**Background**
We are a facade service company. We fit out our own panel workshops and those of our partners, and we build the equipment ourselves. Each workshop drills, routs and mills aluminium cladding sheet and curtain-wall profiles. Today the work moves between a saw, a drill stand and hand routers. We need a CNC panel machining center that does it in one clamping.

**Goals**
- Take a full 4000 x 2000 mm sheet, 2 to 10 mm thick, or profiles up to 150 mm high. The table bears 500 kg.
- Locate sheets quickly and repeatably, including two half-length sheets loaded in turn.
- 15 kW at the spindle and up to 24,000 rpm, with tools up to 5 kg.
- Six tools, changed without an operator, in our existing ISO 30 holders.
- Rapid travel of 40 m/min along the sheet, 30 m/min across it and 18 m/min up and down.
- Hole positions within 0.2 mm over a sheet.

**Constraints**
- 60 machines a year, at a build cost under 60,000 euros each.
- Machine and control stand fit a floor bay of 8 x 4 m, with all axes at any position.
- At most 3,200 kg, so that one fork truck can place it.
- Supply: 380 V three-phase, at most 28 kW, and compressed air at 6 bar.
- Indoor workshop, 5 to 35 °C, with aluminium chips and cutting-oil mist. The workshop fences the bay.
- An emergency stop at the machine and one at the control stand. No tool may be released while the spindle turns.
- The maker is a general machine builder with cutting, forming, welding, machining, coating and electrical assembly. Outside suppliers offer castings, heat treatment, large-part milling, extrusions, mouldings, printed parts, circuit boards and motion components.

## Design

**What the machine must withstand**

- Cutting: 15 kW at 24,000 rpm is 6 N m. On a 10 mm cutter that is 6 / 0.005 = 1.2 kN.
- Moving masses, estimated: 565 kg along the sheet, 117 kg across it and 51 kg upright, plus a 5 kg tool.
- I plan for 3 m/s², so the long axis needs 565 x 3 = 1.7 kN.

**Fitting a 4 m sheet into an 8 m bay**

1. *The gantry moves and the sheet lies still.* A 4 m table travelling 4 m under a fixed bridge fills the 8 m before the control stand has a place. The gantry travels 4368 mm and the saddle 2170 mm.

2. *The bed is welded S235 tube.* A 5 m casting needs a large pattern, which 60 machines a year would have to repay within the cost aim. The side beams are 203 x 254 x 6.35 mm on three legs a side. The gantry's weight on one side, up to 3.3 kN with the head there, bends one by about 0.07 mm midway between legs 2320 mm apart. Only the seats fixed to it need precision. They are milled after stress relief, in one setting.

**A flat table that finds the sheet**

3. *Eleven hollow 6063 panels alternate with eleven T-slot strips.* Cross members 152 mm deep carry them. 5000 N over eleven members is 455 N each, which bends a member about 0.08 mm. The strips stand 60 mm past the panels at each end, so clamps find a slot beside a full sheet.

4. *Six pop-up air pins, in two sets of three, locate the work.* Fixed stops would stand in the cutter's way. Sunk, the pins lie 2 mm under the table's top; raised, they stand 48 mm above it.

**Driving a wide gantry straight**

5. *Racks drive X and Y.* A 40 mm screw with 40 mm lead would need 1000 rpm for 40 m/min, but at 4.9 m long it whips near 220 rpm. A 30-tooth, module 2 helical pinion moves 200 mm a turn. Through 10:1, 40 m/min takes 2000 motor rpm.

6. *X has a motor on each side*, each with its own home switch to square the gantry.

| Axis | Needed | Rated | Peak |
|---|---|---|---|
| X | 1.7 kN | 2 x 8.3 N m x 10 x 0.95 / 0.0318 m = 4.95 kN | 7.5 kN |
| Y | 1.2 kN | 5.4 N m, same gearing = 1.61 kN | 3.8 kN |
| Z | 0.55 kN weight plus feed | 5.4 N m, 10 mm lead = 2.9 kN | 7.5 kN |

   The drives hold the X and Y peaks to the reducers' 120 N m. Each X reducer gives 79 N m at rated motor torque.

7. *The X blocks stand 400 mm apart.* Peak pull on one column, 3.8 kN, acts 0.56 m below the beam's centre. 2.1 kN m / 0.4 m is 5.3 kN a block, plus up to 1.7 kN of weight with the head at that side. Size 30 blocks are rated near 38 kN.

8. *The beam is steel tube, 203 x 305 x 7.94 mm.* Over 2594 mm between seats, 1.2 kN sideways bends it 0.04 mm. The same section in aluminium would bend three times as far. The beam floats 1.5 mm each way on its M12 screws, so the rails set the span. It is dowelled once it runs free and square.

**A light head over the beam**

9. *Saddle and slide are 19 mm 6061 plate*, which keeps down the mass that Y and Z move. One Y rail lies on the beam and one on its front, so the saddle grips an L.

10. *Z has a 25 x 10 ball screw.* At 18 m/min it turns at 1800 rpm. The motor is folded back behind it by a 1:1 belt; standing on the screw, it would rise out of the drive cover. A spring brake holds the slide without power.

11. *The magazine stands at the bed's rear.* Six acetal forks snap into the holders' grooves. The pull studs end at 952 mm, 23 mm under the saddle. A 400 W servo through 50:1 gives about 55 N m.

**Power, air and chips**

12. Three cable carriers follow the axes. The spindle's power runs in 8 mm single cores, because they bend round the head's 90 mm radius at ten diameters.

13. The cabinet closes the bed's front end. Its 850 W into 250 m³/h of air warms it by about 10 K, less what the walls give off.

14. Either stop button orders a braked stop and vents the air at once. After 5 s the torque goes off and the Z brake closes. The tool-release valve gets its 24 V only through a standstill relay.

**Making**

- Bed, beam and columns: sawn tube with laser- or plasma-cut plate, welded and stress-relieved, seats milled and tapped. Closed tubes get a breather hole first.
- Covers, hoppers, cabinet and console: laser-cut, folded DC01 sheet.
- Panels and slot strips: extruded, sawn and drilled.
- Edge strips: phenolic laminate, faced on the bed with the rail seats.
- Head plates: routed or sawn 6061, then bored and tapped.
- Clamps, drive plates, jack bars and stops: sawn steel, then machined.
- Hubs, caps and rings: turned. Tool forks: milled acetal. Pinion guards: sintered PA12.
- Bought: rails, blocks, racks, screw, servos, reducers, spindle, pins, carriers, controller, switchgear and contact thermometer (not in the model yet).

**Assembly and service**

1. Put the bed on its six feet. Fit hoppers, edge strips, pins, slot strips, panels and clamps.
2. Fit deck and magazine, then X rails and racks. Slide on the blocks before the end stops close the rails.
3. Bolt on the columns and jack each drive into mesh. Set the beam, square it, ream and dowel.
4. Fit Y rails, saddle, Z screw, slide and spindle.
5. Fit carriers and covers, cabinet and console, then test the stop circuit.

The drive cover parts along its cable way and comes off sideways. The cabinet door lifts off two hooks. A timed pump oils blocks, nut and pinions.

**Check against the brief**

- Full sheet: met. The tool reaches x 39 to 4407 and y ±1085; the pins hold the sheet within x 75 to 4105.
- Sheet thickness: the clamps take 20 mm; whether they hold a 2 mm sheet down in mid-table is to be tested.
- 150 mm profiles: height met, with 85 mm left under the saddle. Clamping them needs studs and step blocks from the user's set.
- Half sheets: met, one pin set each.
- 500 kg table: met by the members for a spread load, at 455 N and 0.08 mm each; open at the first panel's front edge.
- Spindle power and speed: met by the bought unit, rated 15 kW and 24,000 rpm.
- Six tools: met, one in the spindle and five in the forks. 5 kg tools in acetal forks are to be tested. The forks suit ISO 7388-1 grooves; the buyer must confirm that the existing holders have them.
- Travel speeds: met, at 2000, 1500 and 1800 motor rpm against 3000.
- 0.2 mm hole position: to be tested. At 15 K from 20 °C, a 4 m aluminium sheet changes by 4000 x 15 x (0.000023 - 0.000012) = 0.66 mm more than the steel racks. So the controller scales X and Y, from the pins, by the temperatures of sheet and racks. The operator reads both with a contact thermometer, which must still be added to the bought parts, and enters them at the console before the job. Read within 0.5 K each, they leave at most 4000 x 0.5 x (0.000023 + 0.000012) = 0.07 mm. That leaves 0.13 mm for the errors of racks, backlash, bending and the pins' 0.06 mm play; their sum is to be worked out before release.
- Bay: met, 6.87 x 3.13 m with the axes and carriers at their ends.
- Mass: nominally 2.5 t, but the pieces add up to nearer 2.8 t, against 3.2 t allowed; to be weighed.
- Supply: met in steady running. The motors total 19.7 kW, or about 25 kW at 80 % efficiency with 0.5 kW for the 24 V. The spindle's 9 N m peak at full speed would draw over 28 kW alone, so the inverter must be set to limit it.
- Air: the pins are rated for 6 bar; the spindle's tool release at 6 bar is to be tested.
- Environment: wipers, a purged spindle and filtered cabinet air are fitted; to be tested in chips and mist. In a 35 °C room the cabinet nears 45 °C, to be checked against the drives' ratings.
- Stops and tool release: fitted as asked; the spindle's 3 s braking is to be tested.
- Cost: not costed; a priced parts list must show it under 60,000 euros. Welded tube, racks and local milling serve it.

Trade-offs I accept, and two changes still to make:
- The table is closed, so most chips must be swept off; the hoppers catch oil and fines.
- Cuts right through a sheet need a backing board.
- A sheet against the pins overhangs the panels by 7.5 mm.
- The first panel has pads under its rear edge only, so its front edge gives more under load. This stays open: the front beam needs a 15 mm packing there.
- Y has only a third in hand over the full cutting force.
- X buffers take 200 J an end against an estimated 170 J. But with the head at one side, up to 170 x 3.3 / 5.5 = 102 J meets one 100 J buffer, so a larger one must be chosen.

design.py (build123d, millimetres) builds the pieces and their assembly, and ends with product, the parts list, where each made piece names the folder of its shop programs. Its other words: bodies: what moves as one, the first standing still; joins: how the copies of a body hold; joints: a tree, each at 0 in the pose drawn; stops: copies that meet at the end of a range; couples: gears, screws, belts and cables; cables: drawn only; order: each copy with the way it comes from, and how far; show: about six seconds of the product at work; slings: cloth or cord fast to two bodies; carries: the load of its use; yearly: how many are made in a year; spec: the ratings, loads, sizes and flows of such a product; drives: what moves each axis; tools: tool points with their payload. Part 1 of 6:

FILE: design.py
"""Panel machining center: a welded bed, a rack-driven gantry and saddle, a ball-screw slide with a 15 kW spindle, a six-place magazine, an end cabinet and a console."""

import math
from functools import cache

from build123d import *


# ================================================================ sizes
# Stock, in inch gauges: sheet, plate and tube walls
# Bed, beam and columns are welded, stress-relieved at 600 C and straightened. A portal mill then cuts all seats of each in one setting, out of 3 to 7 mm of stock;
SKIN, SHEET, TRAY_SHEET, HEAVY_SHEET = 1.52, 1.9, 2.66, 3.04
THIN_PLATE, BAR, PLATE, PAD_BAR, THICK_PLATE = 12.7, 15.875, 19.05, 22.225, 25.4
PAD_T, SHOULDER, CARRIAGE_T, SEAT_T = 15.5, 3.5, 18.8, 22
LIGHT_WALL, MID_WALL, WALL, HEAVY_WALL = 3.175, 4.76, 6.35, 7.94
BREATHER_D = 6.5

# Metric screws; those on gantry, head and magazine that have no lock washer or lock nut are set with thread locker
PITCH = {3: 0.5, 4: 0.7, 5: 0.8, 6: 1.0, 8: 1.25, 10: 1.5, 12: 1.75, 24: 3.0}
TAP_DRILL = {3: 2.5, 4: 3.3, 5: 4.2, 6: 5.0, 8: 6.8}
CLEAR = {3: 3.4, 4: 4.5, 5: 5.5, 6: 6.6, 8: 9, 12: 13.5}
COUNTERBORE = {6: (11, 7), 8: (15, 8.4), 12: (20, 12)}
CAP_HEAD = {3: (5.5, 2.5), 4: (7, 3), 5: (8.5, 4), 6: (10, 5), 8: (13, 6), 12: (18, 10)}
BUTTON_HEAD = {4: (7.6, 2.2, 2.5), 5: (9.5, 2.75, 3), 6: (10.5, 3.3, 4), 8: (14, 4.4, 5)}
SUNK_HEAD_D, RING_NUT_H = 13.44, 5
WASHERS = {"Washer M5": (5.3, 10, 1), "Washer M6": (6.4, 12, 1.6), "Washer M8": (8.4, 16, 1.6), "Lock washer": (8.7, 13.5, 2.5), "Wide washer": (13, 37, 3)}
CLINCH = {4: (5.4, 7.9, 2), 5: (6.4, 8.7, 2), 6: (8.7, 11, 4)}

NEAR, FAR = SIDES = (-1, 1)


def row(count, pitch, middle=0.0):
    return [middle + (k - (count - 1) / 2) * pitch for k in range(count)]


def pair(half, middle=0.0):
    return [middle - half, middle + half]


# Bed
BED_L, BED_HALF, BED_TOP = 5000, 1160, 690
SIDE_W, SIDE_H = 203.2, 254
SIDE_Y, BED_INNER, BED_UNDER = BED_HALF - SIDE_W / 2, BED_HALF - SIDE_W, BED_TOP - SIDE_H
END_W = 101.6
LEG, LEG_PITCH, LEG_LIFT = 203.2, 2320, 8
LEG_XS = [LEG / 2 + k * LEG_PITCH for k in range(3)]
BAY_XS, BAY_L = [x + LEG_PITCH / 2 for x in LEG_XS[:2]], LEG_PITCH - LEG
WINDOW_W, WINDOW_H, WINDOW_Z = 116, 46, 43
FOOT_PLATE_Z, FOOT_D, FOOT_PAD = 70, 24, 120  # M24 levelling feet inside the legs
TIE_W, TIE_H, TIE_Y, TIE_Z = 76.2, 50.8, 1109, 105
SILL_H = 38.1
SIDE_BREATHER, SILL_BREATHER_X = (BAY_XS[0] - BED_L / 2, -50), 800  # clear of legs, sills, hoppers and fork pockets
SILL_UNDER = BED_UNDER - SILL_H
POCKET_W, POCKET_H, POCKET_XS = 203.2, 127, (1785, 2815)
MEMBER, MEMBER_H = 63.5, 152.4  # cross members under the slot strips
HOPPER_HALF, HOPPER_DEPTH, HOPPER_LIP, DRAIN_D, DRAIN_Y = 1080, 248, 55, 30, 980
HOPPER_XS = {"front": (385, 710, 1460, 1595), "rear": (2925, 3085, 3825, 3985)}  # top, floor, floor, top
HOPPER_SCREW_XS = row(3, 400, -180)

# Table; the slots are 14 mm T-slots for DIN 508 M12 nuts
UNDERLAY, UNDERLAY_STOCK, TABLE_T, TABLE_W = 15, 20, 35, 2000  # edge strips and pads are milled on the bed, with the rail seats
TABLE_Z = BED_TOP + UNDERLAY
TABLE_TOP = TABLE_Z + TABLE_T
SLOT_PITCH, STRIP_W, STRIP_L = 365, 75, 2120  # the strips stand out past the panels, so that clamps find a slot beside a full sheet
SLOT_XS = [410 + k * SLOT_PITCH for k in range(11)]
PANEL_W, PANEL_SKIN, PANEL_RIB, PANEL_CELLS = SLOT_PITCH - STRIP_W, 4, 10, 7
PANEL_XS = [x - SLOT_PITCH / 2 for x in SLOT_XS]
CELL_W = (PANEL_W - 2 * PANEL_RIB - (PANEL_CELLS - 1) * PANEL_SKIN) / PANEL_CELLS
PANEL_SCREW = PANEL_W / 2 - PANEL_SKIN - CELL_W - PANEL_RIB / 2
SLOT_NECK, SLOT_LIP, SLOT_W, SLOT_DEPTH = 14, 12, 23, 21
EDGE_SCREW_Y, INNER_SCREW_Y = 985, 330
EDGE_Y0, EDGE_Y1, EDGE_SPLIT = 965, 1190, PANEL_XS[6]
TABLE_SCREW_XS = sorted(SLOT_XS + [x for panel in PANEL_XS for x in pair(PANEL_SCREW, panel)])
EDGE_SCREWS, EDGE_SINK = [(x, 1110) for x in row(14, 380, BED_L / 2)], (13, 8.5)
TABLE_X0, TABLE_X1, TABLE_PAD = PANEL_XS[0] - PANEL_W / 2, SLOT_XS[-1] + STRIP_W / 2, (140, 50.8)
BOARD_W, BOARD_SCREW_YS = 70, row(4, 560)
DECK_X0, DECK_X1, DECK_HALF, DECK_LIP = 4135, 4928, 950, 30
DECK_SCREW_X, DECK_SCREW_YS = 4918, row(3, 800)
CLAMP_L, CLAMP_W, CLAMP_H, CLAMP_STEP, CLAMP_STEPS, CLAMP_YS = 56, 44.45, 22.225, 5, 3, (-670, 390)
CLAMP_HEELS = [(-20, y) for y in pair(14)]

# Two sets of three pop-up locating pins stand round the table's far corners, one set for each half; a 4000 x 2000 sheet lies between all six. They are sunk in the far side beam
PIN_D, PIN_STROKE, PIN_OFF, PIN_END_Y, PIN_SCREWS = 25, 50, 20, 990, [(33, y) for y in pair(10)]
PIN_BORE, PIN_BODY, PIN_BODY_L, PIN_FLANGE, PIN_VALVES_Y, PIN_WAY = 32, 38, 70, 8, -795, (250, 500)
PIN_SIDE_Y = TABLE_W / 2 + PIN_OFF
PIN_SETS = {"front": [(TABLE_X0 - PIN_OFF, PIN_END_Y, 180), (PANEL_XS[1], PIN_SIDE_Y, 90), (PANEL_XS[4], PIN_SIDE_Y, 90)],  # x, y, and where the flange points
            "rear": [(PANEL_XS[7], PIN_SIDE_Y, 90), (PANEL_XS[10], PIN_SIDE_Y, 90), (TABLE_X1 + PIN_OFF, PIN_END_Y, 0)]}

# Profile guides HGR30 with HGH30CA blocks and HGR25 with HGH25CA
GUIDE_30 = dict(w=28, h=26, pitch=80, screw=8, sink=(14, 12), block=(97.4, 60, 45), lift=6, holes=20, depth=10)
GUIDE_25 = dict(w=23, h=22, pitch=60, screw=6, sink=(11, 9), block=(84, 48, 40), lift=5.5, holes=17.5, depth=8)
GUIDES, BLOCK_H = {30: GUIDE_30, 25: GUIDE_25}, GUIDE_30["block"][2]


def holes_in(length, pitch):
    return row(int((length - 30) // pitch) + 1, pitch)


# Module 2 helical racks and 30-tooth pinions, 200 mm a turn
MODULE, TEETH, TRAVEL_A_TURN, RACK, RACK_HOLE_Y, RACK_PITCH = 2, 30, 200, 24, 14, 125
TOOTH_PITCH, PINION_R = TRAVEL_A_TURN / TEETH, TRAVEL_A_TURN / 2 / math.pi
HELIX = math.acos(math.pi * MODULE / TOOTH_PITCH)
PRESSURE = math.atan(math.tan(math.radians(20)) / math.cos(HELIX))
BACKLASH = 0.06

# Geared drives: 90 mm planetary reducers with a 68 spigot, four M6 on 80 and a 22 x 36 shaft with a 6 x 28 key; servos with 130 or 60 flanges
REDUCER_D, REDUCER_SPIGOT, REDUCER_BOLT_R, REDUCER_L = 90, 68, 40, 110
SHAFT_D, SHAFT_SHOULDER, SHAFT_END, TEETH_AT, REDUCER_TORQUE = 22, 10, 46, 19, 120
KEY_PLAY, KEYS_FOR = (0.04, 0.3), {22: (6, 2.5), 14: (5, 2), 12: (4, 1.5)}  # a key's width, and how far it stands out
HUB_END = SHAFT_END + 0.5
HUB_L = HUB_END - SHAFT_SHOULDER
PINION_BORE = SHAFT_D - 0.04  # shrunk on 0.02 tight, under 200 C so that the teeth stay hard; friction alone carries the peak torque, so the key never works in its way
GUARD_R, GUARD_WALL, GUARD_DEPTH, GUARD_EAR, GUARD_SCREW = 47, 3, 55, 6, 57
WICK_D, WICK_L, WICK_END, WICK_Z, WICK_PORT = 16, 16, PINION_R + MODULE - 0.3, -TEETH_AT - RACK / 2, 58
AXIS_RATIO, MAGAZINE_RATIO = 10, 50
FRAME_130 = dict(size=130, spigot=110, bolt_r=72.5, screw=8, flange=12, shaft=22, reach=58)
FRAME_60 = dict(size=60, spigot=50, bolt_r=35, screw=5, flange=7, shaft=14, reach=30)
FRAMES = {130: FRAME_130, 60: FRAME_60}
SERVOS = {"X": (FRAME_130, 153), "Y": (FRAME_130, 137), "Z": (FRAME_130, 173), "Magazine": (FRAME_60, 110)}  # frame and length
PLUG_OUT = 28
DRIVE_L, DRIVE_W, DRIVE_SCREW, DRIVE_SLACK_D, DRIVE_NOTCH = 180, 101.6, (76, 35), 10, 94
JACK_W, JACK_Y = 25.4, -73.5
BUFFER_D, BUFFER_H = 25, 20
END_STOP_T, END_STOP_W, END_STOP_H, END_STOP_SCREW, BUFFER_Z = 25.4, 50.8, 70, 16, 54.5
SWITCH_L, SWITCH, SWITCH_SCREW, SWITCH_GAP = 36, 18, 5.5, 4.5
DOG, DOG_BAR = (50, PLATE, 38.1), 44.45  # milled with the rail seats; a switch at each end of X and Y trips half a dog's length before the buffers
SWITCH_WAY = 55

# Central lubrication: a metering distributor on each column, on the saddle and on the slide
OILER_L, OILER_W, OILER_SCREW, OILER_OUTLETS, OILER_H, OIL_WAY_D = 84, 16, 35, row(5, 12), 30, 25
COLUMN_OILER, COLUMN_OIL_WAY, SADDLE_OILER_X, SADDLE_OIL_WAY, SLIDE_OILER, SLIDE_OIL_WAY = (-160, 592), -100, 100, 45, (68, 1520), 1598

# X axis
X_RAIL_L, X_RAIL_Z, X_PAD_W, X_PAD_BELOW = 2460, 650, 101.6, 67  # two rails are butted on each side
X_PAD_JOINT = 400
X_RAIL_HOLES = row(31, GUIDE_30["pitch"], 10)
X_PITCH_LINE, X_RACK_L = -58, 1500
X_RACK_XS, X_RACK_HOLES = row(3, X_RACK_L), holes_in(X_RACK_L, RACK_PITCH)
X_STOP_L, X_STOP_W, X_STOP_H, X_STOP_FOOT, X_STOP_OVER, X_STOP_SCREW = 60, 63.5, 82.55, 22, 22, (24, 18)
X_BUFFER_D, X_BUFFER_H = 50, 45  # the two at each end take 200 J; the gantry at full speed brings 170
X_FREE = BED_L / 2 + X_STOP_OVER - END_STOP_T - X_BUFFER_H
PAD_FACE = BED_HALF + PAD_T
CARRIAGE_Y = PAD_FACE + BLOCK_H
X_PINION_Z = X_RAIL_Z + X_PITCH_LINE - PINION_R

# Gantry
BEAM_X, BEAM_Z, BEAM_W, BEAM_H, BEAM_HALF = 3480, 1000, 203.2, 304.8, 1420
BEAM_TOP, BEAM_BACK = BEAM_Z + BEAM_H, BEAM_X + BEAM_W
DIAPHRAGM_YS = (800, 1200)  # inside each half of the beam
COVER_X, COVER_L, COVER_W, COVER_Z, COVER_HIP, COVER_H = 3262, 538, 330, 460, 230, 538
COVER_TOP_X0, COVER_TOP_X1, COVER_TOP_W = 208, 460, 202
COVER_SCREW_ZS = row(3, 60, 542)
CARRIAGE_X, CARRIAGE_HALF, CARRIAGE_Z0, CARRIAGE_Z1, X_BLOCK_X = COVER_X + COVER_L / 2, COVER_L / 2 - SKIN, 465, 686, 200
SEAT_L, SEAT_W, SEAT_Y, SEAT_SCREW, SEAT_SLACK_D, SEAT_DOWEL, DOWEL_D, DOWEL_L = 235, 238, 1297, (75, 98), 15, 19, 10, 40
SEAT_X, COLUMN_TOP = BEAM_X + SEAT_L / 2, BEAM_Z - 2 * SEAT_T
POST_L, POST_W, POST_Z = 203.2, 127, 640  # column post behind the cover
X_SWITCH, X_ENDS = (225, 545), {NEAR: (-1, 1), FAR: (-1,)}  # both columns home at the front, and the near one also watches the rear
X_RANGE = [BED_L / 2 + s * (X_FREE - CARRIAGE_HALF) - CARRIAGE_X for s in SIDES]

# Y axis
HEAD_Y, HEAD_HALF, Y_TRAVEL = 90, 165, 2170
Y_RANGE = [s * Y_TRAVEL / 2 - HEAD_Y for s in SIDES]
Y_RAIL_L, Y_PAD_L, Y_PAD_W, Y_BLOCK_Y = 2520, 2620, 50.8, 115
Y_RAIL_HOLES = holes_in(Y_RAIL_L, GUIDE_30["pitch"])
TOP_RAIL_X, LOW_RAIL_Z, RACK_PAD_X, Y_PITCH_X = BEAM_X + 41, BEAM_Z + 35, BEAM_X + 120, BEAM_X + 142
Y_RACK_L = 1200
Y_RACK_YS, Y_RACK_HOLES = row(2, Y_RACK_L), holes_in(Y_RACK_L, RACK_PITCH)
Y_STOP_Y = Y_TRAVEL / 2 + HEAD_HALF + BUFFER_H + END_STOP_T / 2
Y_PINION_X, TOP_PLATE_Z, TOP_PLATE_L = Y_PITCH_X + PINION_R, BEAM_TOP + PAD_T + BLOCK_H, 326
Y_SWITCH = (BEAM_X + 176, 145)

# Head, from the beam forward
SADDLE_BACK = BEAM_X - PAD_T - BLOCK_H
SADDLE_FACE = SADDLE_BACK - PLATE
Z_SEAT, Z_SEAT_PLAY = 2, 0.2  # each Z rail lies in a groove, against its inner flank
SLIDE_BACK = SADDLE_FACE + Z_SEAT - GUIDE_25["block"][2] - PLATE
SLIDE_FACE = SLIDE_BACK - PLATE
SADDLE_Z0, SADDLE_Z1 = 975, 1650
TOP_SCREW_YS = (*pair(30), *pair(80))
GUSSET_Y, GUSSET_Z0, GUSSET_Z1, GUSSET_FOOT, GUSSET_HEAD = HEAD_HALF - PLATE / 2, TOP_PLATE_Z + PLATE, 1672, 200, 160
GUSSET_FRONT_ZS, GUSSET_FOOT_XS, GUSSET_HEAD_XS, GUSSET_COVER = (1430, 1520, 1610), (35, 170), (25, 140), ((130, 30), (130, 250))

# Z axis: 25 x 10 ball screw with a DIN 69051 nut, 7203 pair above, 6203 below, 1:1 HTD 5M belt
GAUGE_Z, GAUGE_LOW = 1150, 80  # on the buffers the gauge line is that far over the table, so a cutter that stands 20 out of its chuck cuts through a sheet
Z_RANGE, Z_TRIP, LEAD = [TABLE_TOP + GAUGE_LOW - GAUGE_Z, 10], 5, 10
Z_RAIL_L, Z_RAIL_Z, Z_RAIL_Y, Z_BLOCK_ZS = 640, 1310, 115, (1366, 1575)
Z_RAIL_HOLES = holes_in(Z_RAIL_L, GUIDE_25["pitch"])
SLIDE_HALF, SLIDE_Z0, SLIDE_Z1 = 183, 1240, SADDLE_Z1 - BUFFER_H - Z_RANGE[1]
SPACER_W, SPACER_L, Z_BLOCK_SINK = 50.8, 300, 10
SCREW_D, SCREW_OFF, JOURNAL, BEARING_D, BEARING_W, SHOULDER_D = 25, 30, 17, 40, 12, 34
SCREW_X = SADDLE_FACE - SCREW_OFF
HOUSING_W, LOW_L, LOW_H, LOW_Z, LOW_BUFFER_Y = 101.6, 53.975, 38.1, 985, 36
LOW_SCREW_YS, LOW_SCREW_Z = (*pair(24), *pair(41)), 16  # the low bearing block is also the slide's lower stop
LOW_SEAT = LOW_Z + LOW_H - BEARING_W - 2
NUT_HOUSING_L, NUT_HOUSING_H, NUT_SCREW_Y, NUT_SCREW_ZS = 53.975, 76.2, 38, (16, 46)
NUT_Z = LOW_Z + LOW_H + BUFFER_H - Z_RANGE[0]
NUT_D, NUT_L, NUT_FLANGE, NUT_BOLT_R, NUT_BOLT_ANGLES = 40, 73, 12, 25.5, (45, 90, 135, 225, 270, 315)
NUT_FLOAT = 0.3  # each way in its housing
HEAD_PLATE_L, HEAD_PLATE_W, HEAD_PLATE_T, HEAD_SCREW_YS = 82.55, 2 * HEAD_HALF - 4, 31.75, (*pair(50), *pair(95))
HEAD_TOP = SADDLE_Z1 + HEAD_PLATE_T
TOP_SEAT = HEAD_TOP - 2 * BEARING_W - 1
CAP_D, CAP_T, CAP_GAP, CAP_BOLT_R, RING_H, LOCKNUT_H, LOW_FLOAT = 63, 6, 0.3, 26, 8, 9, 1
LOCKNUT_Z = TOP_SEAT + 2 * BEARING_W + RING_H
PULLEY_TEETH, PULLEY_D, PULLEY_H, PULLEY_Z, PULLEY_BORE, BELT_SPAN = 36, 56.2, 30, 1699, 12, 130
Z_MOTOR_X, Z_MOTOR_L, PULLEY_SCREW_R = SCREW_X + BELT_SPAN, 152, 23.5
BELT_JACK_Y, BELT_JACK_Z, BELT_JACK_THREAD = 72, GUSSET_Z1 + 3.5, 22
Z_SWITCH_Y, Z_DOG_Z, Z_DOG_SCREW, Z_LEAD_WAY = -72, 1571, 10, 55
Z_SWITCH_ZS = [Z_DOG_Z + end + s * (DOG[2] / 2 - Z_TRIP) for s, end in zip(SIDES, Z_RANGE)]

# Spindle, with an ISO 30 taper (7:24, 31.75 at the gauge line) and ER32 holders
SPINDLE_W, HOLDER_L, CUTTER_D, CUTTER_L, CUTTER_GRIP = 140, 70, 10, 72, 40
TOOL_L = HOLDER_L + CUTTER_L - CUTTER_GRIP
SPINDLE_X = SLIDE_FACE - SPINDLE_W / 2
NOSE_Z, BODY_Z0, BODY_Z1, SPINDLE_H = 35, 85, 410, 470
SPINDLE_FLANGE, SPINDLE_SCREW_Y, SPINDLE_SCREW_ZS = 15, 83, (125, 260, 380)
SPINDLE_DOWEL_ZS, SPINDLE_DOWEL_SEAT, SPINDLE_SLOT = SPINDLE_SCREW_ZS[::2], (DOWEL_D + 0.03, DOWEL_L - PLATE + 2), 4  # the lower dowel places the spindle, and the upper one keeps it upright in a slot
TAPER_D, TAPER_L, FLANGE_D = 31.75, 47.8, 50
GROOVE_D, GROOVE_W, GROOVE_Z, GROOVE_LEAN = 44.3, 3.75, -11.1, math.tan(math.radians(30))  # the 60 degree gripper groove of ISO 7388-1, at its root
GAUGE_UP, MIST_UP, MIST_X = 110, 105, 35
MISTER_AT, MISTER_SCREW = (-140, 1455), 22  # mist pump and bottle inside the hood

# Covers of the head
HOOD_X, HOOD_L, HOOD_NOSE, HOOD_FRONT_HALF, HOOD_BROW, HOOD_SLOPE, HOOD_H, HOOD_ROOF = 3142, 280, 76, 113, 365, 130, 425, 186
HOOD_SCREW_ZS = row(3, 135, 185)
HOOD_HEEL = (30, 45)  # cut off the lower rear corners, which pass the column covers
BOX_X, BOX_L, BOX_Z, BOX_H, BOX_RIDGE, BOX_DROP, BOX_BROW = 3332, 568, 1388, 357, 318, 70, 90

# Cable carriers and their trays
CHAIN_H, CHAIN_W, CHAIN_R, CHAIN_WALL, CHAIN_EAR = 45, 100, 125, 1.5, 10
TRAY_W, TRAY_H, ARM, ARM_Y0 = 170, 50, 25.4, 1090
X_TRAY_L, X_CHAIN_Y, X_TRAY_Z = 2450, 1330, TIE_Z + TIE_H / 2 + ARM
X_TRAY_XS, ARM_XS, TRAY_SCREW_Y = row(2, X_TRAY_L, 2520), row(3, 850), 68
X_CHAIN_Z = X_TRAY_Z + TRAY_SHEET + CHAIN_H / 2
X_CHAIN_FIXED, X_CHAIN_MOVING, X_CHAIN_BEND, EAR_IN = 2760, 3830, 4455, 20
X_BRACKET_SCREWS = [(x, z) for x in (180, 240) for z in (485, 520)]
Y_CHAIN_X, Y_CHAIN_Z = 3790, TOP_PLATE_Z + CHAIN_H / 2 - 2 * CHAIN_R
Y_CHAIN_FIXED, Y_CHAIN_MOVING, Y_CHAIN_BEND = -280, HEAD_Y - HEAD_HALF - 4, -840
Y_TRAY_Z, Y_TRAY_W, Y_TRAY_Y0, Y_TRAY_Y1 = Y_CHAIN_Z - CHAIN_H / 2 - TRAY_SHEET, 185, -1300, 1180
Y_TRAY_SCREW_YS, Y_TRAY_SCREW_Z = row(6, 470, -60), 1185
Y_BRACKET_SCREWS = [(x, -HEAD_HALF + 25) for x in (280, 310)]
Z_CHAIN_W, Z_CHAIN_R, Z_CHAIN_X, Z_CHAIN_Y, Z_CHAIN_BEND = 75, 90, 3303, HEAD_Y - 108, 2022
VALVE_AT, VALVE_SCREW, VALVE_H = (265, 125), 35, 72

# Magazine, behind the near column at the rear of the bed
MAGAZINE_X, MAGAZINE_Y, MAGAZINE_FACE, POCKETS, POCKET_R = 4475, -730, 825, 6, 150
MAGAZINE_POST, MAGAZINE_POST_Z = 127, 600
MAGAZINE_MEMBER_X = MAGAZINE_X - (MAGAZINE_POST + MEMBER) / 2
HUB_D, HUB_T, HUB_SPIGOT, HUB_BOLT_R, HUB_CAP_T = 80, 6, 40, 30, 12
DISC_D, DISC_T, FORK_T, FORK_SCREW, FORK_HALF, FORK_TIP = 250, 9.525, 8, (-52, 15), 31, 16
JAW_SNAP, JAW_PRELOAD, RIB_GAP = 1.5, 0.25, 0.6
DISC_Z = MAGAZINE_FACE + HUB_END - HUB_T - DISC_T
SETTER_AT, SETTER_WAY = (MAGAZINE_MEMBER_X - 12, -500), 80
MAGAZINE_SWITCH_Z, MAGAZINE_WAY_Z, FLAG_R = MAGAZINE_FACE - 6.5, MAGAZINE_FACE - 100, (MAGAZINE_POST + SWITCH) / 2
REAR_WAY = (-600, TIE_Z + TIE_H / 2 + 5)

# Cabinet
CABINET_D, CABINET_HALF, CABINET_Z, CABINET_H, CABINET_RETURN, JAMB = 298, 1110, BUFFER_H, 640, 85, 67
SHELL_HALF = CABINET_HALF - HEAVY_SHEET
DOOR_HALF, DOOR_Z0, DOOR_Z1, LOCKS, DOOR_SCREWS = 1060, 72, 652, [(y, 595) for y in pair(630)], [(y, 88) for y in row(3, 900)]
SEAL_W, SEAL_T, DOOR_GAP, STIFFENER_ZS, DOOR_EARTH = 8, 4.5, HEAVY_SHEET, (115, 520), (-900, -24)  # behind the door
HOOK_YS, HOOK_Z, HOOK_H, HOOK_BARB, HOOK_THROAT = pair(420), 595, 30, 10, 9
CABINET_BOLTS, CABINET_FEET = [(y, 625) for y in row(4, 560)], [(x, y) for x in (-275, -40) for y in pair(1080)]
GEAR_X, GEAR_Z, GEAR_HALF, GEAR_H = -30, 395, 1020, 350  # the mounting plate and all that is on it
GEAR = {  # width, height, depth, places along y
    "Main breaker": (76, 130, 70, [940]), "Line filter": (90, 220, 85, [810]), "Contactor": (56, 120, 115, [715, 650]),
    "Spindle breaker": (54, 85, 70, [575]), "Drive breaker": (54, 85, 70, [270]), "Control breaker": (36, 85, 70, [-445]),
    "Spindle inverter": (180, 260, 190, [430]), "Servo drive": (90, 180, 180, [150, 35, -80, -195]), "Magazine drive": (50, 160, 170, [-300]),
    "Power supply": (64, 125, 115, [-380]), "Safety relay": (45, 100, 115, [-495]), "Standstill relay": (45, 100, 115, [-548]), "Terminal block": (160, 56, 48, [-910]),
}
RESISTOR, RESISTOR_Y, RESISTOR_SCREW, RESISTOR_WAY = (50, 360, 107), 485, 192, (230, 160)  # the 1000 W aluminium case, 400 over its feet; outside the cabinet, under the front beam
PCB_L, PCB_W, PCB_T, PCB_R, PCB_Y, PCB_HOLES, PCB_LIFT = 180, 100, 2.0, 2, -675, [(x, y) for x in pair(85) for y in pair(45)] + [(x, 4) for x in pair(35)], 10
PCB_TERMINALS = {  # place along the board, on its upper (1) or lower (-1) edge
    "supply": (72, 1), "controller": (40, 1), "commands": (-2, 1), "safety": (-25, 1), "pins": (-39, 1), "valves": (-56.5, 1), "brake": (-72, 1),
    **{name: (x, -1) for name, x in zip(("far X home", "near X ends", "Y ends", "Z ends", "spindle sensors", "magazine home", "tool setter", "air"), row(8, 19.5))}}
STOP_BUTTON_AT, AIR_UNIT_AT, AIR_VALVE_AT, CONDUIT_AT, SOCKET_AT = (-200, 557), (-185, 410), (-160, 215), (-141, 86), (-240, 100)
BULKHEADS_AT, COUPLING_AT = [(-45, 425), (-50, 143)], (-50, 95)  # oil and the pump's lead; a blow gun
ISOLATOR_AT, FAN_AT, MAINS_AT, TRUNK_X = (-255, 330), (-149, 520), (-195, 85), -135  # on the far end
FAN, VENT = (250, 214, 100), (152, 124, 18)  # frame, body and depth of the exhaust fan and of each inlet filter
VENTS_AT = [(y, 108) for y in row(3, 450, -400)]  # low in the back
INLET_D, INLET_DEPTH, INLET_SCREW, EARTH_AT, BED_EARTH_Y, LUG_OUT = 64, 30, 38.5, (1000, -140), -560, 22
CONDUIT_D, CONDUIT_THREAD, BUTTON_THREAD, SMALL_THREAD = 46, 50, 22, 16
PUMP_AT, PUMP_PAD, PUMP_SCREWS, MANIFOLD_AT, MANIFOLD_SCREW = (105, 225), (170, 150), [(-74, 50), (20, 50)], (50, -55), 20
AIR_UNIT_SCREWS, AIR_VALVE_SCREW, FAN_SCREW, VENT_SCREW, ENTRY_SCREW = [(x, 42) for x in pair(36)], 58, 117, 69, 70

# Clinch nuts by thread size: in the two ends as (x, z), and in the mounting plate as (-y, up)
NEAR_END_NUTS = {5: [(AIR_UNIT_AT[0] + x, AIR_UNIT_AT[1] + z) for x, z in AIR_UNIT_SCREWS] + [(x, AIR_VALVE_AT[1]) for x in pair(AIR_VALVE_SCREW, AIR_VALVE_AT[0])]}
FAR_END_NUTS = {4: [(x, z) for x in pair(FAN_SCREW, FAN_AT[0]) for z in pair(FAN_SCREW, FAN_AT[1])] + [(x, X_CHAIN_Z) for x in pair(ENTRY_SCREW, TRUNK_X)],
                5: [(x, z) for x in pair(INLET_SCREW, MAINS_AT[0]) for z in pair(INLET_SCREW, MAINS_AT[1])]}
VENT_NUTS = [(y, z) for middle in VENTS_AT for y in pair(VENT_SCREW, middle[0]) for z in pair(VENT_SCREW, middle[1])]
GEAR_NUTS = {4: [(-PIN_VALVES_Y, up) for up in pair(VALVE_SCREW)], 5: [(-y, up) for w, h, d, ys in GEAR.values() for y in ys for up in pair(h / 2 + 8)], 6: [(-EARTH_AT[0], EARTH_AT[1])]}

# Console: outlines as (y, z) with the radius of each bow
CONSOLE_X, CONSOLE_W, BASE_W, FLOOR_T, CONSOLE_RETURN = -1430, 520, 480, 6.35, 45
CONSOLE_OUTLINE, CONSOLE_BOWS = [(30, 200), (-160, 200), (-252, 480), (-305, 850), (-125, 1685), (30, 1685)], {2: 1800, 3: 600}
BASE_FRONT, BASE_FRONT_BOWS = [(-503, FLOOR_T + 2), (-400, 76), (-135, 125), (-135, 200)], {1: 400, 2: 25}
BASE_REAR, BASE_REAR_BOWS = [(200, FLOOR_T), (200, 40), (10, 115), (10, 200)], {2: 25}
BASE_ENTRY, BASE_WAY_Y, ANCHOR_X = (-30, 62), -62, 130
SHELF_W, SHELF_Y, SHELF_BACK, SHELF_Z, SHELF_H = 500, -465, -288, 932, 82
KEYBOARD_AT, MOUSE_AT = (-70, -385), (155, -390)
FASCIA_W, FASCIA_H, FASCIA_T, FASCIA_UP, KEY_SWITCH_UP = 470, 560, 14, 472, 145
FASCIA_SCREWS = [(x, y) for x in pair(224) for y in pair(268)]
BACK_SCREWS = [(x, z) for x in pair(200) for z in (222, 1663)]
SCREEN = (-67, 146, 235, 212)
KEYS = ([(x, 6, 24, 14) for x in row(8, 28, -62)] + [(x, y, 16, 21) for x in row(6, 20, 148) for y in row(8, 29, 130)]
        + [(x, y, 19, 22) for x in row(5, 27, -120) + row(4, 25, 13) for y in pair(17, -74)]
        + [(x, y, 19, 23) for x in row(3, 25, -149) + row(2, 25, -78) + row(4, 25, 13) for y in row(4, 33, -179)])
KNOBS, PANEL_STOP, PANEL_RESET = [(110, -69, 30), (155, -69, 30), (200, -69, 30), (105, -148, 44), (105, -215, 36)], (180, -205), (180, -122)


# ================================================================ features
FOOT = (Align.CENTER, Align.CENTER, Align.MIN)
HEAD = (Align.CENTER, Align.CENTER, Align.MAX)
FLIP = Rot(180, 0, 0)
UP, DOWN, FORE, AFT = (0, 0, 1), (0, 0, -1), (-1, 0, 0), (1, 0, 0)


def frame(origin, x, z):
    return Location(Plane(origin, x_dir=x, z_dir=z))


def facing(way, points):
    """Places on a face that looks that way."""
    return [Location(Plane(point, z_dir=way)) for point in points]


def grid(xs, ys, z=0.0):
    return [Pos(x, y, z) for x in xs for y in ys]


def spots(points, z=0.0):
    return [Pos(x, y, z) for x, y in points]


def ring(r, z=0.0, angles=(45, 135, 225, 315)):
    return [Rot(0, 0, angle) * Pos(r, 0, z) for angle in angles]


def block(x0, x1, y0, y1, z0, z1, mode=Mode.ADD):
    with Locations(((x0 + x1) / 2, (y0 + y1) / 2, (z0 + z1) / 2)):
        Box(abs(x1 - x0), abs(y1 - y0), abs(z1 - z0), mode=mode)


def slab(length, width, radius, z0, z1, at=(0, 0), mode=Mode.ADD):
    with BuildSketch(Plane.XY.offset(z0)) as outline:
        with Locations(at):
            RectangleRounded(length, width, radius)
    extrude(outline.sketch, z1 - z0, mode=mode)


def bosses(places, d, height):
    with Locations(*places):
        Cylinder(d / 2, height, align=FOOT)


def turned(*steps, mode=Mode.ADD):
    """Revolves an outline of (diameter, z) about the z axis."""
    with BuildSketch(Plane.XZ) as half:
        Polygon(*[(d / 2, z) for d, z in steps], align=None)
    revolve(half.sketch, Axis.Z, mode=mode)


def tube(plane, width, height, wall, length):
    """Hollow section, half of its length to each side of the plane."""
    with BuildSketch(plane) as section:
        RectangleRounded(width, height, 2 * wall)
        RectangleRounded(width - 2 * wall, height - 2 * wall, wall, mode=Mode.SUBTRACT)
    extrude(section.sketch, length / 2, both=True)


def drilled(places, d, depth):
    """Round holes; one at a thread's major diameter is tapped right through."""
    with Locations(*places):
        Cylinder(d / 2, depth, align=HEAD, mode=Mode.SUBTRACT)


def tapped(places, d, depth):
    drilled(places, d, depth)
    drilled(places, TAP_DRILL[d], depth + 3 * PITCH[d])


def counterbored(places, screw, depth):
    drilled(places, CLEAR[screw], depth)
    drilled(places, *COUNTERBORE[screw])


def countersunk(places, d, wide, depth):
    """Holes whose mouth opens at 90 degrees, for a sunk head or as a lead-in."""
    drilled(places, d, depth)
    with Locations(*places):
        Cone(d / 2, wide / 2, (wide - d) / 2, align=HEAD, mode=Mode.SUBTRACT)


def breather(height, wall, x=0.0, y=0.0):
    drilled(facing(DOWN, [(x, y, -height / 2)]), BREATHER_D, wall)


def clinch_holes(nuts, t, z):
    for size, points in nuts.items():
        drilled(spots(points, z), CLINCH[size][0], t)


def hex_socket(across, top, depth):
    with BuildSketch(Plane.XY.offset(top)) as hexagon:
        RegularPolygon(across / 2, 6, major_radius=False)
    extrude(hexagon.sketch, -depth, mode=Mode.SUBTRACT)


def key(d, z0, z1, mode=Mode.ADD):
    """A DIN 6885 key on a shaft of that diameter, or its way in the hub."""
    width, out = (size + play * (mode == Mode.SUBTRACT) for size, play in zip(KEYS_FOR[d], KEY_PLAY))
    block(d / 2 - 3, d / 2 + out, -width / 2, width / 2, z0, z1, mode)


def fold(t, outside, *walls, radii=None):
    """Folded sheet. Each wall is a list of corners on the sheet's outside, which for the first wall faces that way.
    A later wall is bent off the first earlier one that shares an edge with it, at a radius of one thickness or at radii[its number]. Other shared edges are welded seams."""
    walls = [[Vector(p) for p in wall] for wall in walls]
    sides = lambda wall: list(zip(wall, wall[1:] + wall[:1]))
    normal = lambda wall: sum((a.cross(b) for a, b in sides(wall)), Vector()).normalized()

    def meeting(one, other):
        for i, (a, b) in enumerate(sides(one)):
            way = (b - a).normalized()
            for j, (c, d) in enumerate(sides(other)):
                low, high = sorted(((c - a).dot(way), (d - a).dot(way)))
                if max((c - a).cross(way).length, (d - a).cross(way).length) < 0.01 and min(high, (b - a).length) - max(low, 0) > 1:
                    return i, j, (d - c).dot(way) > 0

    if normal(walls[0]).dot(Vector(outside)) < 0:
        walls[0].reverse()
    setbacks, bends = [[0.0] * len(wall) for wall in walls], []
    for k, wall in enumerate(walls):
        for seam, n in enumerate(n for n in range(k) if meeting(walls[n], wall)):
            if not seam and meeting(walls[n], wall)[2]:
                wall.reverse()
            i, j, _ = meeting(walls[n], wall)
            a, b = sides(walls[n])[i]
            angle = math.atan2(normal(walls[n]).cross(normal(wall)).dot((b - a).normalized()), normal(walls[n]).dot(normal(wall)))
            r = (radii or {}).get(k, t) + t * (angle > 0)
            setbacks[n][i] = setbacks[k][j] = t * math.tan(abs(angle) / 2) + 0.2 if seam else r * math.tan(abs(angle) / 2)
            bends += [] if seam else [(n, i, k, j, angle, r)]
    flats = []
    for wall, back in zip(walls, setbacks):
        ways = [(b - a).normalized() for a, b in sides(wall)]
        flats.append([p + (ways[i] * back[i - 1] - ways[i - 1] * back[i]) / ways[i - 1].cross(ways[i]).dot(normal(wall)) for i, p in enumerate(wall)])
    solids = [Solid.extrude(Face(Wire.make_polygon(flat)), -normal(wall) * t) for flat, wall in zip(flats, walls)]
    for n, i, k, j, angle, r in bends:
        a, b = sides(flats[n])[i]
        way, out = (b - a).normalized(), normal(walls[n])
        low, high = sorted((p - a).dot(way) for p in sides(flats[k])[j])
        a, b = a + way * max(low, 0), a + way * min(high, (b - a).length)
        solids.append(Solid.revolve(Face(Wire.make_polygon([a, b, b - out * t, a - out * t])), math.degrees(abs(angle)), Axis(a - out * math.copysign(r, angle), way * math.copysign(1, angle))))
    add(solids[0].fuse(*solids[1:], tol=1e-4))


def strip(axis, start, end, section):
    """The walls of a strip that is folded to one section all along that axis."""
    point = lambda s, p: (*p[:"XYZ".index(axis)], s, *p["XYZ".index(axis):])
    return [[point(start, a), point(end, a), point(end, b), point(start, b)] for a, b in zip(section, section[1:])]


def mirrored(piece):
    with BuildPart() as other:
        add(piece)
        mirror(about=Plane.XZ, mode=Mode.REPLACE)
    return other.part


# ================================================================ bed
PINS = {f"{half} pin {k + 1}": Pos(x, y, TABLE_Z) * Rot(0, 0, angle) for half, pins in PIN_SETS.items() for k, (x, y, angle) in enumerate(pins)}
PIN_HOLES = [tuple(place.position)[:2] for place in PINS.values()]
PIN_SCREW_HOLES = [tuple((place * Pos(*screw)).position)[:2] for place in PINS.values() for screw in PIN_SCREWS]
UNDERLAY_HOLES = [(x, EDGE_SCREW_Y) for x in TABLE_SCREW_XS]


def on_side_beam(points):
    return [Pos(x - BED_L / 2, y - SIDE_Y, SIDE_H / 2) for x, y in points]


@cache
def plain_side_beam():
    with BuildPart() as beam:
        tube(Plane.YZ, SIDE_W, SIDE_H, WALL, BED_L)
        breather(SIDE_H, WALL, *SIDE_BREATHER)
        drilled(on_side_beam(UNDERLAY_HOLES + EDGE_SCREWS), 6, WALL)
    return beam.part


def make_far_side_beam():
    """It houses the pin cylinders and their tubes."""
    with BuildPart() as beam:
        add(plain_side_beam())
        drilled(on_side_beam(PIN_HOLES), PIN_BODY + 0.5, WALL)
        drilled(on_side_beam(PIN_SCREW_HOLES), 6, WALL)
        drilled(facing((0, -1, 0), [(PIN_WAY[0] - BED_L / 2, -SIDE_W / 2, PIN_WAY[1] - BED_TOP + SIDE_H / 2)]), OIL_WAY_D, WALL)
    return beam.part


def make_near_side_beam():
    return mirrored(plain_side_beam())


@cache
def make_side_beam_cap():
    with BuildPart() as cap:
        slab(SIDE_W - 2 * WALL - 0.4, SIDE_H - 2 * WALL - 0.4, WALL, -HEAVY_SHEET, 0)
    return cap.part


def make_front_beam():
    with BuildPart() as beam:
        tube(Plane.XZ, END_W, SIDE_H, WALL, 2 * BED_INNER)
        breather(SIDE_H, WALL)
        drilled(facing(FORE, [(-END_W / 2, y, z - BED_TOP + SIDE_H / 2) for y, z in CABINET_BOLTS]), 6, WALL)
        drilled(facing(DOWN, [(0, BED_EARTH_Y, -SIDE_H / 2)]), 6, WALL)
        drilled(facing(DOWN, [(0, y, -SIDE_H / 2) for y in pair(RESISTOR_SCREW, RESISTOR_Y)]), 5, WALL)
    return beam.part


def make_rear_beam():
    with BuildPart() as beam:
        tube(Plane.XZ, END_W, SIDE_H, WALL, 2 * BED_INNER)
        breather(SIDE_H, WALL)
        drilled(grid([(END_W - BOARD_W) / 2], BOARD_SCREW_YS, SIDE_H / 2) + grid([DECK_SCREW_X - BED_L + END_W / 2], DECK_SCREW_YS, SIDE_H / 2), 6, WALL)
    return beam.part


@cache
def make_leg():
    """The window lets a spanner reach the levelling foot."""
    height = BED_UNDER - LEG_LIFT
    with BuildPart() as leg:
        tube(Plane.XY.offset(height / 2), LEG, LEG, WALL, height)
        with BuildSketch(Plane.XZ.offset(LEG / 2)):
            with Locations((0, WINDOW_Z - LEG_LIFT)):
                RectangleRounded(WINDOW_W, WINDOW_H, 8)
        extrude(amount=-2 * WALL, mode=Mode.SUBTRACT)
    return leg.part


@cache
def make_foot_plate():
    with BuildPart() as plate:
        slab(LEG - 2 * WALL - 0.4, LEG - 2 * WALL - 0.4, WALL, 0, PLATE)
        drilled([Pos(0, 0, PLATE)], FOOT_D, PLATE)
    return plate.part


@cache
def make_low_tie():
    with BuildPart() as tie:
        tube(Plane.YZ, TIE_W, TIE_H, LIGHT_WALL, BAY_L)
        breather(TIE_H, LIGHT_WALL)
    return tie.part


@cache
def make_cross_tie():
    with BuildPart() as tie:
        tube(Plane.XZ, END_W, TIE_H, LIGHT_WALL, 2 * BED_INNER)
        breather(TIE_H, LIGHT_WALL)
    return tie.part


@cache
def make_sill():
    with BuildPart() as sill:
        tube(Plane.YZ, TIE_W, SILL_H, WALL, BAY_L)
        breather(SILL_H, WALL, SILL_BREATHER_X)
        drilled(facing(DOWN, [(x, 0, -SILL_H / 2) for x in HOPPER_SCREW_XS]), 6, WALL)
    return sill.part


@cache
def make_fork_pocket():
    with BuildPart() as pocket:
        tube(Plane.XZ, POCKET_W, POCKET_H, MID_WALL, 2 * TIE_Y + TIE_W)
    return pocket.part


@cache
def make_cross_member():
    with BuildPart() as member:
        tube(Plane.XZ, MEMBER, MEMBER_H, LIGHT_WALL, 2 * BED_INNER)
        breather(MEMBER_H, LIGHT_WALL)
    return member.part


def make_magazine_member():
    with BuildPart() as member:
        tube(Plane.XZ, MEMBER, MEMBER, WALL, 2 * BED_INNER)
        breather(MEMBER, WALL)
        drilled(grid([0], pair(INNER_SCREW_Y), MEMBER / 2), 6, WALL)
        drilled(grid([SETTER_AT[0] - MAGAZINE_MEMBER_X], pair(30, SETTER_AT[1]), MEMBER / 2), 5, WALL)
    return member.part


def x_pad(x0, x1):
    """The origin lies under the rails' joint."""
    with BuildPart() as pad:
        block(-BED_L / 2, BED_L / 2, -X_PAD_BELOW, X_PAD_W - X_PAD_BELOW, 0, PAD_T)
        block(-X_RAIL_L, X_RAIL_L, X_PITCH_LINE + RACK - MODULE, -GUIDE_30["w"] / 2, PAD_T, PAD_T + SHOULDER)
        drilled(grid([s * (X_RAIL_L / 2 + x) for s in SIDES for x in X_RAIL_HOLES], [0], PAD_T), 8, PAD_T)
        drilled(grid(pair(BED_L / 2 - X_STOP_SCREW[0]), pair(X_STOP_SCREW[1]), PAD_T), 12, PAD_T)
        drilled(grid([rack + x for rack in X_RACK_XS for x in X_RACK_HOLES], [X_PITCH_LINE + RACK_HOLE_Y], PAD_T), 6, PAD_T)
        block(x0, x1, -X_PAD_W, X_PAD_W, 0, PAD_BAR, Mode.INTERSECT)
    return pad.part


@cache
def make_x_pad():
    return x_pad(-BED_L / 2, X_PAD_JOINT)


@cache
def make_short_x_pad():
    return x_pad(X_PAD_JOINT, BED_L / 2)


@cache
def make_x_stop():
    """Carries an X buffer on a long foot; the origin is at the pad's end."""
    with BuildPart() as stop:
        block(-X_STOP_OVER, X_STOP_L - X_STOP_OVER, -X_STOP_W / 2, X_STOP_W / 2, 0, X_STOP_FOOT)
        block(-X_STOP_OVER, END_STOP_T - X_STOP_OVER, -X_STOP_W / 2, X_STOP_W / 2, 0, X_STOP_H)
        counterbored(grid([X_STOP_SCREW[0]], pair(X_STOP_SCREW[1]), X_STOP_FOOT), 12, X_STOP_FOOT)
        drilled(facing(AFT, [(END_STOP_T - X_STOP_OVER, 0, BUFFER_Z)]), 10, END_STOP_T)
    return stop.part


@cache
def make_home_dog():
    with BuildPart() as dog:
        Box(*DOG, align=FOOT)
    return dog.part


@cache
def make_end_stop():
    """Carries a buffer at the end of the Y travel."""
    with BuildPart() as stop:
        Box(END_STOP_T, END_STOP_W, END_STOP_H, align=FOOT)
        drilled(grid([0], pair(END_STOP_SCREW), END_STOP_H), CLEAR[8], END_STOP_H)
        drilled(facing(AFT, [(END_STOP_T / 2, 0, BUFFER_Z)]), 6, END_STOP_T)
    return stop.part


def make_pump_pad():
    with BuildPart() as pad:
        slab(*PUMP_PAD, 5, 0, WALL)
        drilled(spots(PUMP_SCREWS, WALL) + grid(pair(MANIFOLD_SCREW, MANIFOLD_AT[0]), [MANIFOLD_AT[1]], WALL), 5, WALL)
    return pad.part


@cache
def make_tray_arm():
    length = X_CHAIN_Y + TRAY_W / 2 - ARM_Y0
    with BuildPart() as arm:
        block(-ARM / 2, ARM / 2, TRAY_W / 2 - length, TRAY_W / 2, -ARM / 2, ARM / 2)
        tapped(grid([0], pair(TRAY_SCREW_Y), ARM / 2), 5, 12)
    return arm.part


@cache
def make_x_tray():
    with BuildPart() as tray:
        walls = strip("X", -X_TRAY_L / 2, X_TRAY_L / 2, [(-TRAY_W / 2, TRAY_H), (-TRAY_W / 2, 0), (TRAY_W / 2, 0), (TRAY_W / 2, TRAY_H)])
        fold(TRAY_SHEET, DOWN, walls[1], walls[0], walls[2])
        drilled(grid(ARM_XS, pair(TRAY_SCREW_Y), TRAY_SHEET), CLEAR[5], TRAY_SHEET)
        drilled(grid([X_CHAIN_FIXED + EAR_IN - X_TRAY_XS[1]], pair(CHAIN_W / 2 + CHAIN_EAR), TRAY_SHEET), CLINCH[5][0], TRAY_SHEET)
    return tray.part


def hopper(xs, bay, s):
    """One half of a hopper, with welded corners; the origin is the middle of its bay, under the sills."""
    a, b, c, d = (x - bay for x in xs)
    top, low, end = -SHEET, -HOPPER_DEPTH, s * HOPPER_HALF
    with BuildPart() as pan:
        fold(SHEET, DOWN, [(b, 0, low), (c, 0, low), (c, end, low), (b, end, low)], [(b, end, low), (c, end, low), (d, end, top), (a, end, top)],
             *([(floor, 0, low), (floor, end, low), (rim, end, top), (rim, 0, top)] for floor, rim in ((b, a), (c, d))),
             *strip("X", a + 20, d - 20, [(end, top), (end + s * HOPPER_LIP, top)]))
        drilled(grid(HOPPER_SCREW_XS, [s * TIE_Y]), CLEAR[6], SHEET)
        drilled([Pos((b + c) / 2, s * DRAIN_Y, low + SHEET)], DRAIN_D, SHEET)  # drain
    return pan.part


def make_near_front_hopper():
    return hopper(HOPPER_XS["front"], BAY_XS[0], NEAR)


def make_far_front_hopper():
    return hopper(HOPPER_XS["front"], BAY_XS[0], FAR)


def make_near_rear_hopper():
    return hopper(HOPPER_XS["rear"], BAY_XS[1], NEAR)


def make_far_rear_hopper():
    return hopper(HOPPER_XS["rear"], BAY_XS[1], FAR)


# ================================================================ table
def edge_strip(x0, x1, s):
    """Seat of the table's edge, which also roofs the rail; its screws lie sunk, so that its top is milled true on the bed. The origin is its front inner corner."""
    here = lambda points: [Pos(x - x0, s * (y - EDGE_Y0), UNDERLAY) for x, y in points if x0 < x < x1]
    with BuildPart() as underlay:
        block(0, x1 - x0, 0, s * (EDGE_Y1 - EDGE_Y0), 0, UNDERLAY)
        drilled(here(UNDERLAY_HOLES + EDGE_SCREWS), CLEAR[6], UNDERLAY)
        drilled(here(EDGE_SCREWS), *EDGE_SINK)
        if s == FAR:
            drilled(here(PIN_HOLES), PIN_BODY + 1, UNDERLAY)
            drilled(here(PIN_SCREW_HOLES), CLEAR[6], UNDERLAY)
    return underlay.part


def make_front_edge_strip():
    return edge_strip(0, EDGE_SPLIT, NEAR)


def make_rear_edge_strip():
    return edge_strip(EDGE_SPLIT, BED_L, NEAR)


def make_far_front_edge_strip():
    return edge_strip(0, EDGE_SPLIT, FAR)


def make_far_rear_edge_strip():
    return edge_strip(EDGE_SPLIT, BED_L, FAR)


def make_end_board():
    with BuildPart() as board:
        Box(BOARD_W, 2 * EDGE_Y0 - 1, UNDERLAY, align=FOOT)
        drilled(grid([0], BOARD_SCREW_YS, UNDERLAY), CLEAR[6], UNDERLAY)
    return board.part

@cache
def make_table_pad():
    """Welded across a cross member, it carries a slot strip and the edges of the panels beside it."""
    with BuildPart() as pad:
        Box(*TABLE_PAD, UNDERLAY, align=FOOT)
        drilled([Pos(0, 0, UNDERLAY)], 6, UNDERLAY)
    return pad.part


@cache
def make_table_panel():
    cells = row(PANEL_CELLS - 2, CELL_W + PANEL_SKIN) + pair(PANEL_SCREW + (PANEL_RIB + CELL_W) / 2)
    with BuildPart() as panel:
        with BuildSketch(Plane.XZ):
            with Locations((0, TABLE_T / 2)):
                RectangleRounded(PANEL_W - 0.6, TABLE_T, 1)
            with Locations(*[(x, TABLE_T / 2) for x in cells]):
                RectangleRounded(CELL_W, TABLE_T - 2 * PANEL_SKIN, 2, mode=Mode.SUBTRACT)
        extrude(amount=TABLE_W / 2, both=True)
        countersunk(grid(pair(PANEL_SCREW), pair(EDGE_SCREW_Y), TABLE_T), CLEAR[6], SUNK_HEAD_D, TABLE_T)
    return panel.part


@cache
def make_slot_strip():
    floor = TABLE_T - SLOT_DEPTH
    with BuildPart() as slotted:
        with BuildSketch(Plane.XZ):
            with Locations((0, TABLE_T / 2)):
                RectangleRounded(STRIP_W, TABLE_T, 1)
            with Locations(*[(x, TABLE_T / 2) for x in pair(25)]):
                RectangleRounded(13, 23, 2, mode=Mode.SUBTRACT)
            with Locations((0, floor)):
                Rectangle(SLOT_NECK, SLOT_DEPTH, align=(Align.CENTER, Align.MIN), mode=Mode.SUBTRACT)
                Rectangle(SLOT_W, SLOT_DEPTH - SLOT_LIP, align=(Align.CENTER, Align.MIN), mode=Mode.SUBTRACT)
        extrude(amount=STRIP_L / 2, both=True)
        countersunk(grid([0], pair(EDGE_SCREW_Y) + pair(INNER_SCREW_Y), floor), CLEAR[6], SUNK_HEAD_D, floor)
    return slotted.part


@cache
def make_table_clamp():
    """A strap clamp with a stepped toe, which points along the slot. Sheets up to 20 thick go under the nearest step, so the strap rises 5 at most and the M12 keeps 10.8 in its T-nut.
    Two heel screws level it, and stand on the solid walls beside the slot. For profiles it takes a DIN 6379 stud and a step block from the user's clamping set."""
    with BuildPart() as strap:
        Box(CLAMP_L, CLAMP_W, CLAMP_H, align=FOOT)
        for k in range(CLAMP_STEPS):
            block(CLAMP_L / 2 - (k + 1) * CLAMP_STEP, CLAMP_L / 2, -CLAMP_W / 2, CLAMP_W / 2, 0, (CLAMP_STEPS - k) * CLAMP_STEP, Mode.SUBTRACT)
        counterbored([Pos(0, 0, CLAMP_H)], 12, CLAMP_H)
        drilled(spots(CLAMP_HEELS, CLAMP_H), 10, CLAMP_H)
    return strap.part


def make_rear_deck():
    """Closes the bed behind the table; the origin is the middle of its front edge, on the bed."""
    length, edge = DECK_X1 - DECK_X0, DECK_HALF
    with BuildPart() as deck:
        fold(SHEET, UP, *strip("Y", -edge, edge, [(length, SHEET), (0, SHEET), (0, -DECK_LIP)]))
        slab(MAGAZINE_POST + 16, MAGAZINE_POST + 16, 8, 0, SHEET, (MAGAZINE_X - DECK_X0, MAGAZINE_Y), Mode.SUBTRACT)
        drilled(grid([DECK_SCREW_X - DECK_X0], DECK_SCREW_YS, SHEET) + grid([MAGAZINE_MEMBER_X - DECK_X0], pair(INNER_SCREW_Y), SHEET), CLEAR[6], SHEET)
        drilled(grid([SETTER_AT[0] - DECK_X0], pair(30, SETTER_AT[1]), SHEET), CLEAR[5], SHEET)
        drilled([Pos(SETTER_AT[0] + SETTER_WAY - DECK_X0, SETTER_AT[1], SHEET)], SMALL_THREAD + 0.5, SHEET)
    return deck.part


# ================================================================ gantry
def drive_holes(z):
    """The clamp screws of a drive plate and the screws of its jack bar, about the pinion's axis."""
    return grid(pair(DRIVE_SCREW[0]), pair(DRIVE_SCREW[1]), z), grid(pair(DRIVE_SCREW[0]), [JACK_Y], z)


@cache
def make_carriage_plate():
    """Stands on two X blocks; the origin is on the pinion's axis, y up."""
    half, t = CARRIAGE_HALF, CARRIAGE_T / 2
    low, shoulder, top = (z - X_PINION_Z for z in (CARRIAGE_Z0, CARRIAGE_Z1, COLUMN_TOP))
    x0, x1 = pair(SEAT_L / 2 - 2, SEAT_X - CARRIAGE_X)
    with BuildPart() as plate:
        with BuildSketch(Plane.XY.offset(-t)):
            Polygon((-half, low), (half, low), (half, shoulder), (x1, shoulder), (x1, top), (x0, top), (x0, shoulder), (-half, shoulder), align=None)
            with Locations((0, low / 2)):
                Rectangle(DRIVE_NOTCH, -low, mode=Mode.SUBTRACT)
            Circle(DRIVE_NOTCH / 2, mode=Mode.SUBTRACT)
        extrude(amount=2 * t)
        clamp, jack = drive_holes(t)
        drilled(clamp, DRIVE_SLACK_D, 2 * t)
        drilled(jack + grid([x for centre in pair(X_BLOCK_X) for x in pair(GUIDE_30["holes"], centre)], pair(GUIDE_30["holes"], X_RAIL_Z - X_PINION_Z), t), CLEAR[8], 2 * t)
        drilled(grid(pair(X_SWITCH[0]), pair(SWITCH_SCREW, X_SWITCH[1] - X_PINION_Z), t), 3, 2 * t)
        drilled(grid(pair(X_SWITCH[0] - SWITCH_WAY), [X_SWITCH[1] - X_PINION_Z], t) + [Pos(COLUMN_OIL_WAY, X_RAIL_Z - X_PINION_Z, t)], OIL_WAY_D, 2 * t)
        drilled(grid(pair(OILER_SCREW, COLUMN_OILER[0]), [COLUMN_OILER[1] - X_PINION_Z], t), 5, 2 * t)
        drilled([Pos(x, z - X_PINION_Z, t) for x, z in X_BRACKET_SCREWS], 6, 2 * t)
        for s in SIDES:
            tapped(facing((s, 0, 0), [(s * half, z - X_PINION_Z, 0) for z in COVER_SCREW_ZS]), 5, 12)
    return plate.part


@cache
def make_column_post():
    height = COLUMN_TOP - POST_Z
    with BuildPart() as post:
        tube(Plane.XY.offset(height / 2), POST_L, POST_W, HEAVY_WALL, height)
    return post.part


SEAT_SCREWS = [(x, y) for x in row(3, SEAT_SCREW[0]) for y in pair(SEAT_SCREW[1])]
SEAT_DOWELS = [(s * SEAT_DOWEL, s * SEAT_SCREW[1]) for s in SIDES]


def seat_plate(screw_hole):
    """The beam floats 1.5 each way on its screws, so the rails set the span. The dowel holes are drilled and reamed through cap and foot together, once the gantry runs free and square."""
    with BuildPart() as plate:
        slab(SEAT_L, SEAT_W, 3, 0, SEAT_T)
        drilled(spots(SEAT_SCREWS, SEAT_T), screw_hole, SEAT_T)
        drilled(spots(SEAT_DOWELS, SEAT_T), DOWEL_D, SEAT_T)
    return plate.part


@cache
def make_column_cap():
    return seat_plate(SEAT_SLACK_D)


@cache
def make_beam_foot():
    return seat_plate(12)


def make_gantry_beam():
    with BuildPart() as beam:
        tube(Plane.XZ, BEAM_W, BEAM_H, HEAVY_WALL, 2 * (BEAM_HALF - WALL))
        breather(BEAM_H, HEAVY_WALL)
        drilled(facing(AFT, [(BEAM_W / 2, y, Y_TRAY_SCREW_Z - BEAM_Z - BEAM_H / 2) for y in Y_TRAY_SCREW_YS]), 6, HEAVY_WALL)
    return beam.part


@cache
def make_diaphragm():
    with BuildPart() as plate:
        slab(BEAM_W - 2 * HEAVY_WALL - 0.3, BEAM_H - 2 * HEAVY_WALL - 0.3, HEAVY_WALL, 0, WALL)
        slab(90, 170, 30, 0, WALL, mode=Mode.SUBTRACT)
    return plate.part


@cache
def make_beam_cap():
    with BuildPart() as cap:
        slab(BEAM_W, BEAM_H, 2 * HEAVY_WALL, 0, WALL)
    return cap.part


@cache
def make_y_rail_pad():
    with BuildPart() as pad:
        Box(Y_PAD_L, Y_PAD_W, PAD_T, align=FOOT)
        block(-Y_PAD_L / 2, Y_PAD_L / 2, -Y_PAD_W / 2, -GUIDE_30["w"] / 2, PAD_T, PAD_T + SHOULDER)
        drilled(grid(Y_RAIL_HOLES, [0], PAD_T), 8, PAD_T)
    return pad.part


def make_y_rack_pad():
    with BuildPart() as pad:
        Box(Y_PAD_L, Y_PAD_W, PAD_T, align=FOOT)
        block(-Y_RACK_L, Y_RACK_L, RACK_PAD_X - Y_PITCH_X + RACK - MODULE, Y_PAD_W / 2, PAD_T, PAD_T + SHOULDER)
        drilled(grid([rack + y for rack in Y_RACK_YS for y in Y_RACK_HOLES], [RACK_PAD_X - Y_PITCH_X + RACK_HOLE_Y], PAD_T), 6, PAD_T)
        drilled(grid(pair(Y_STOP_Y), pair(END_STOP_SCREW), PAD_T), 8, PAD_T)
    return pad.part
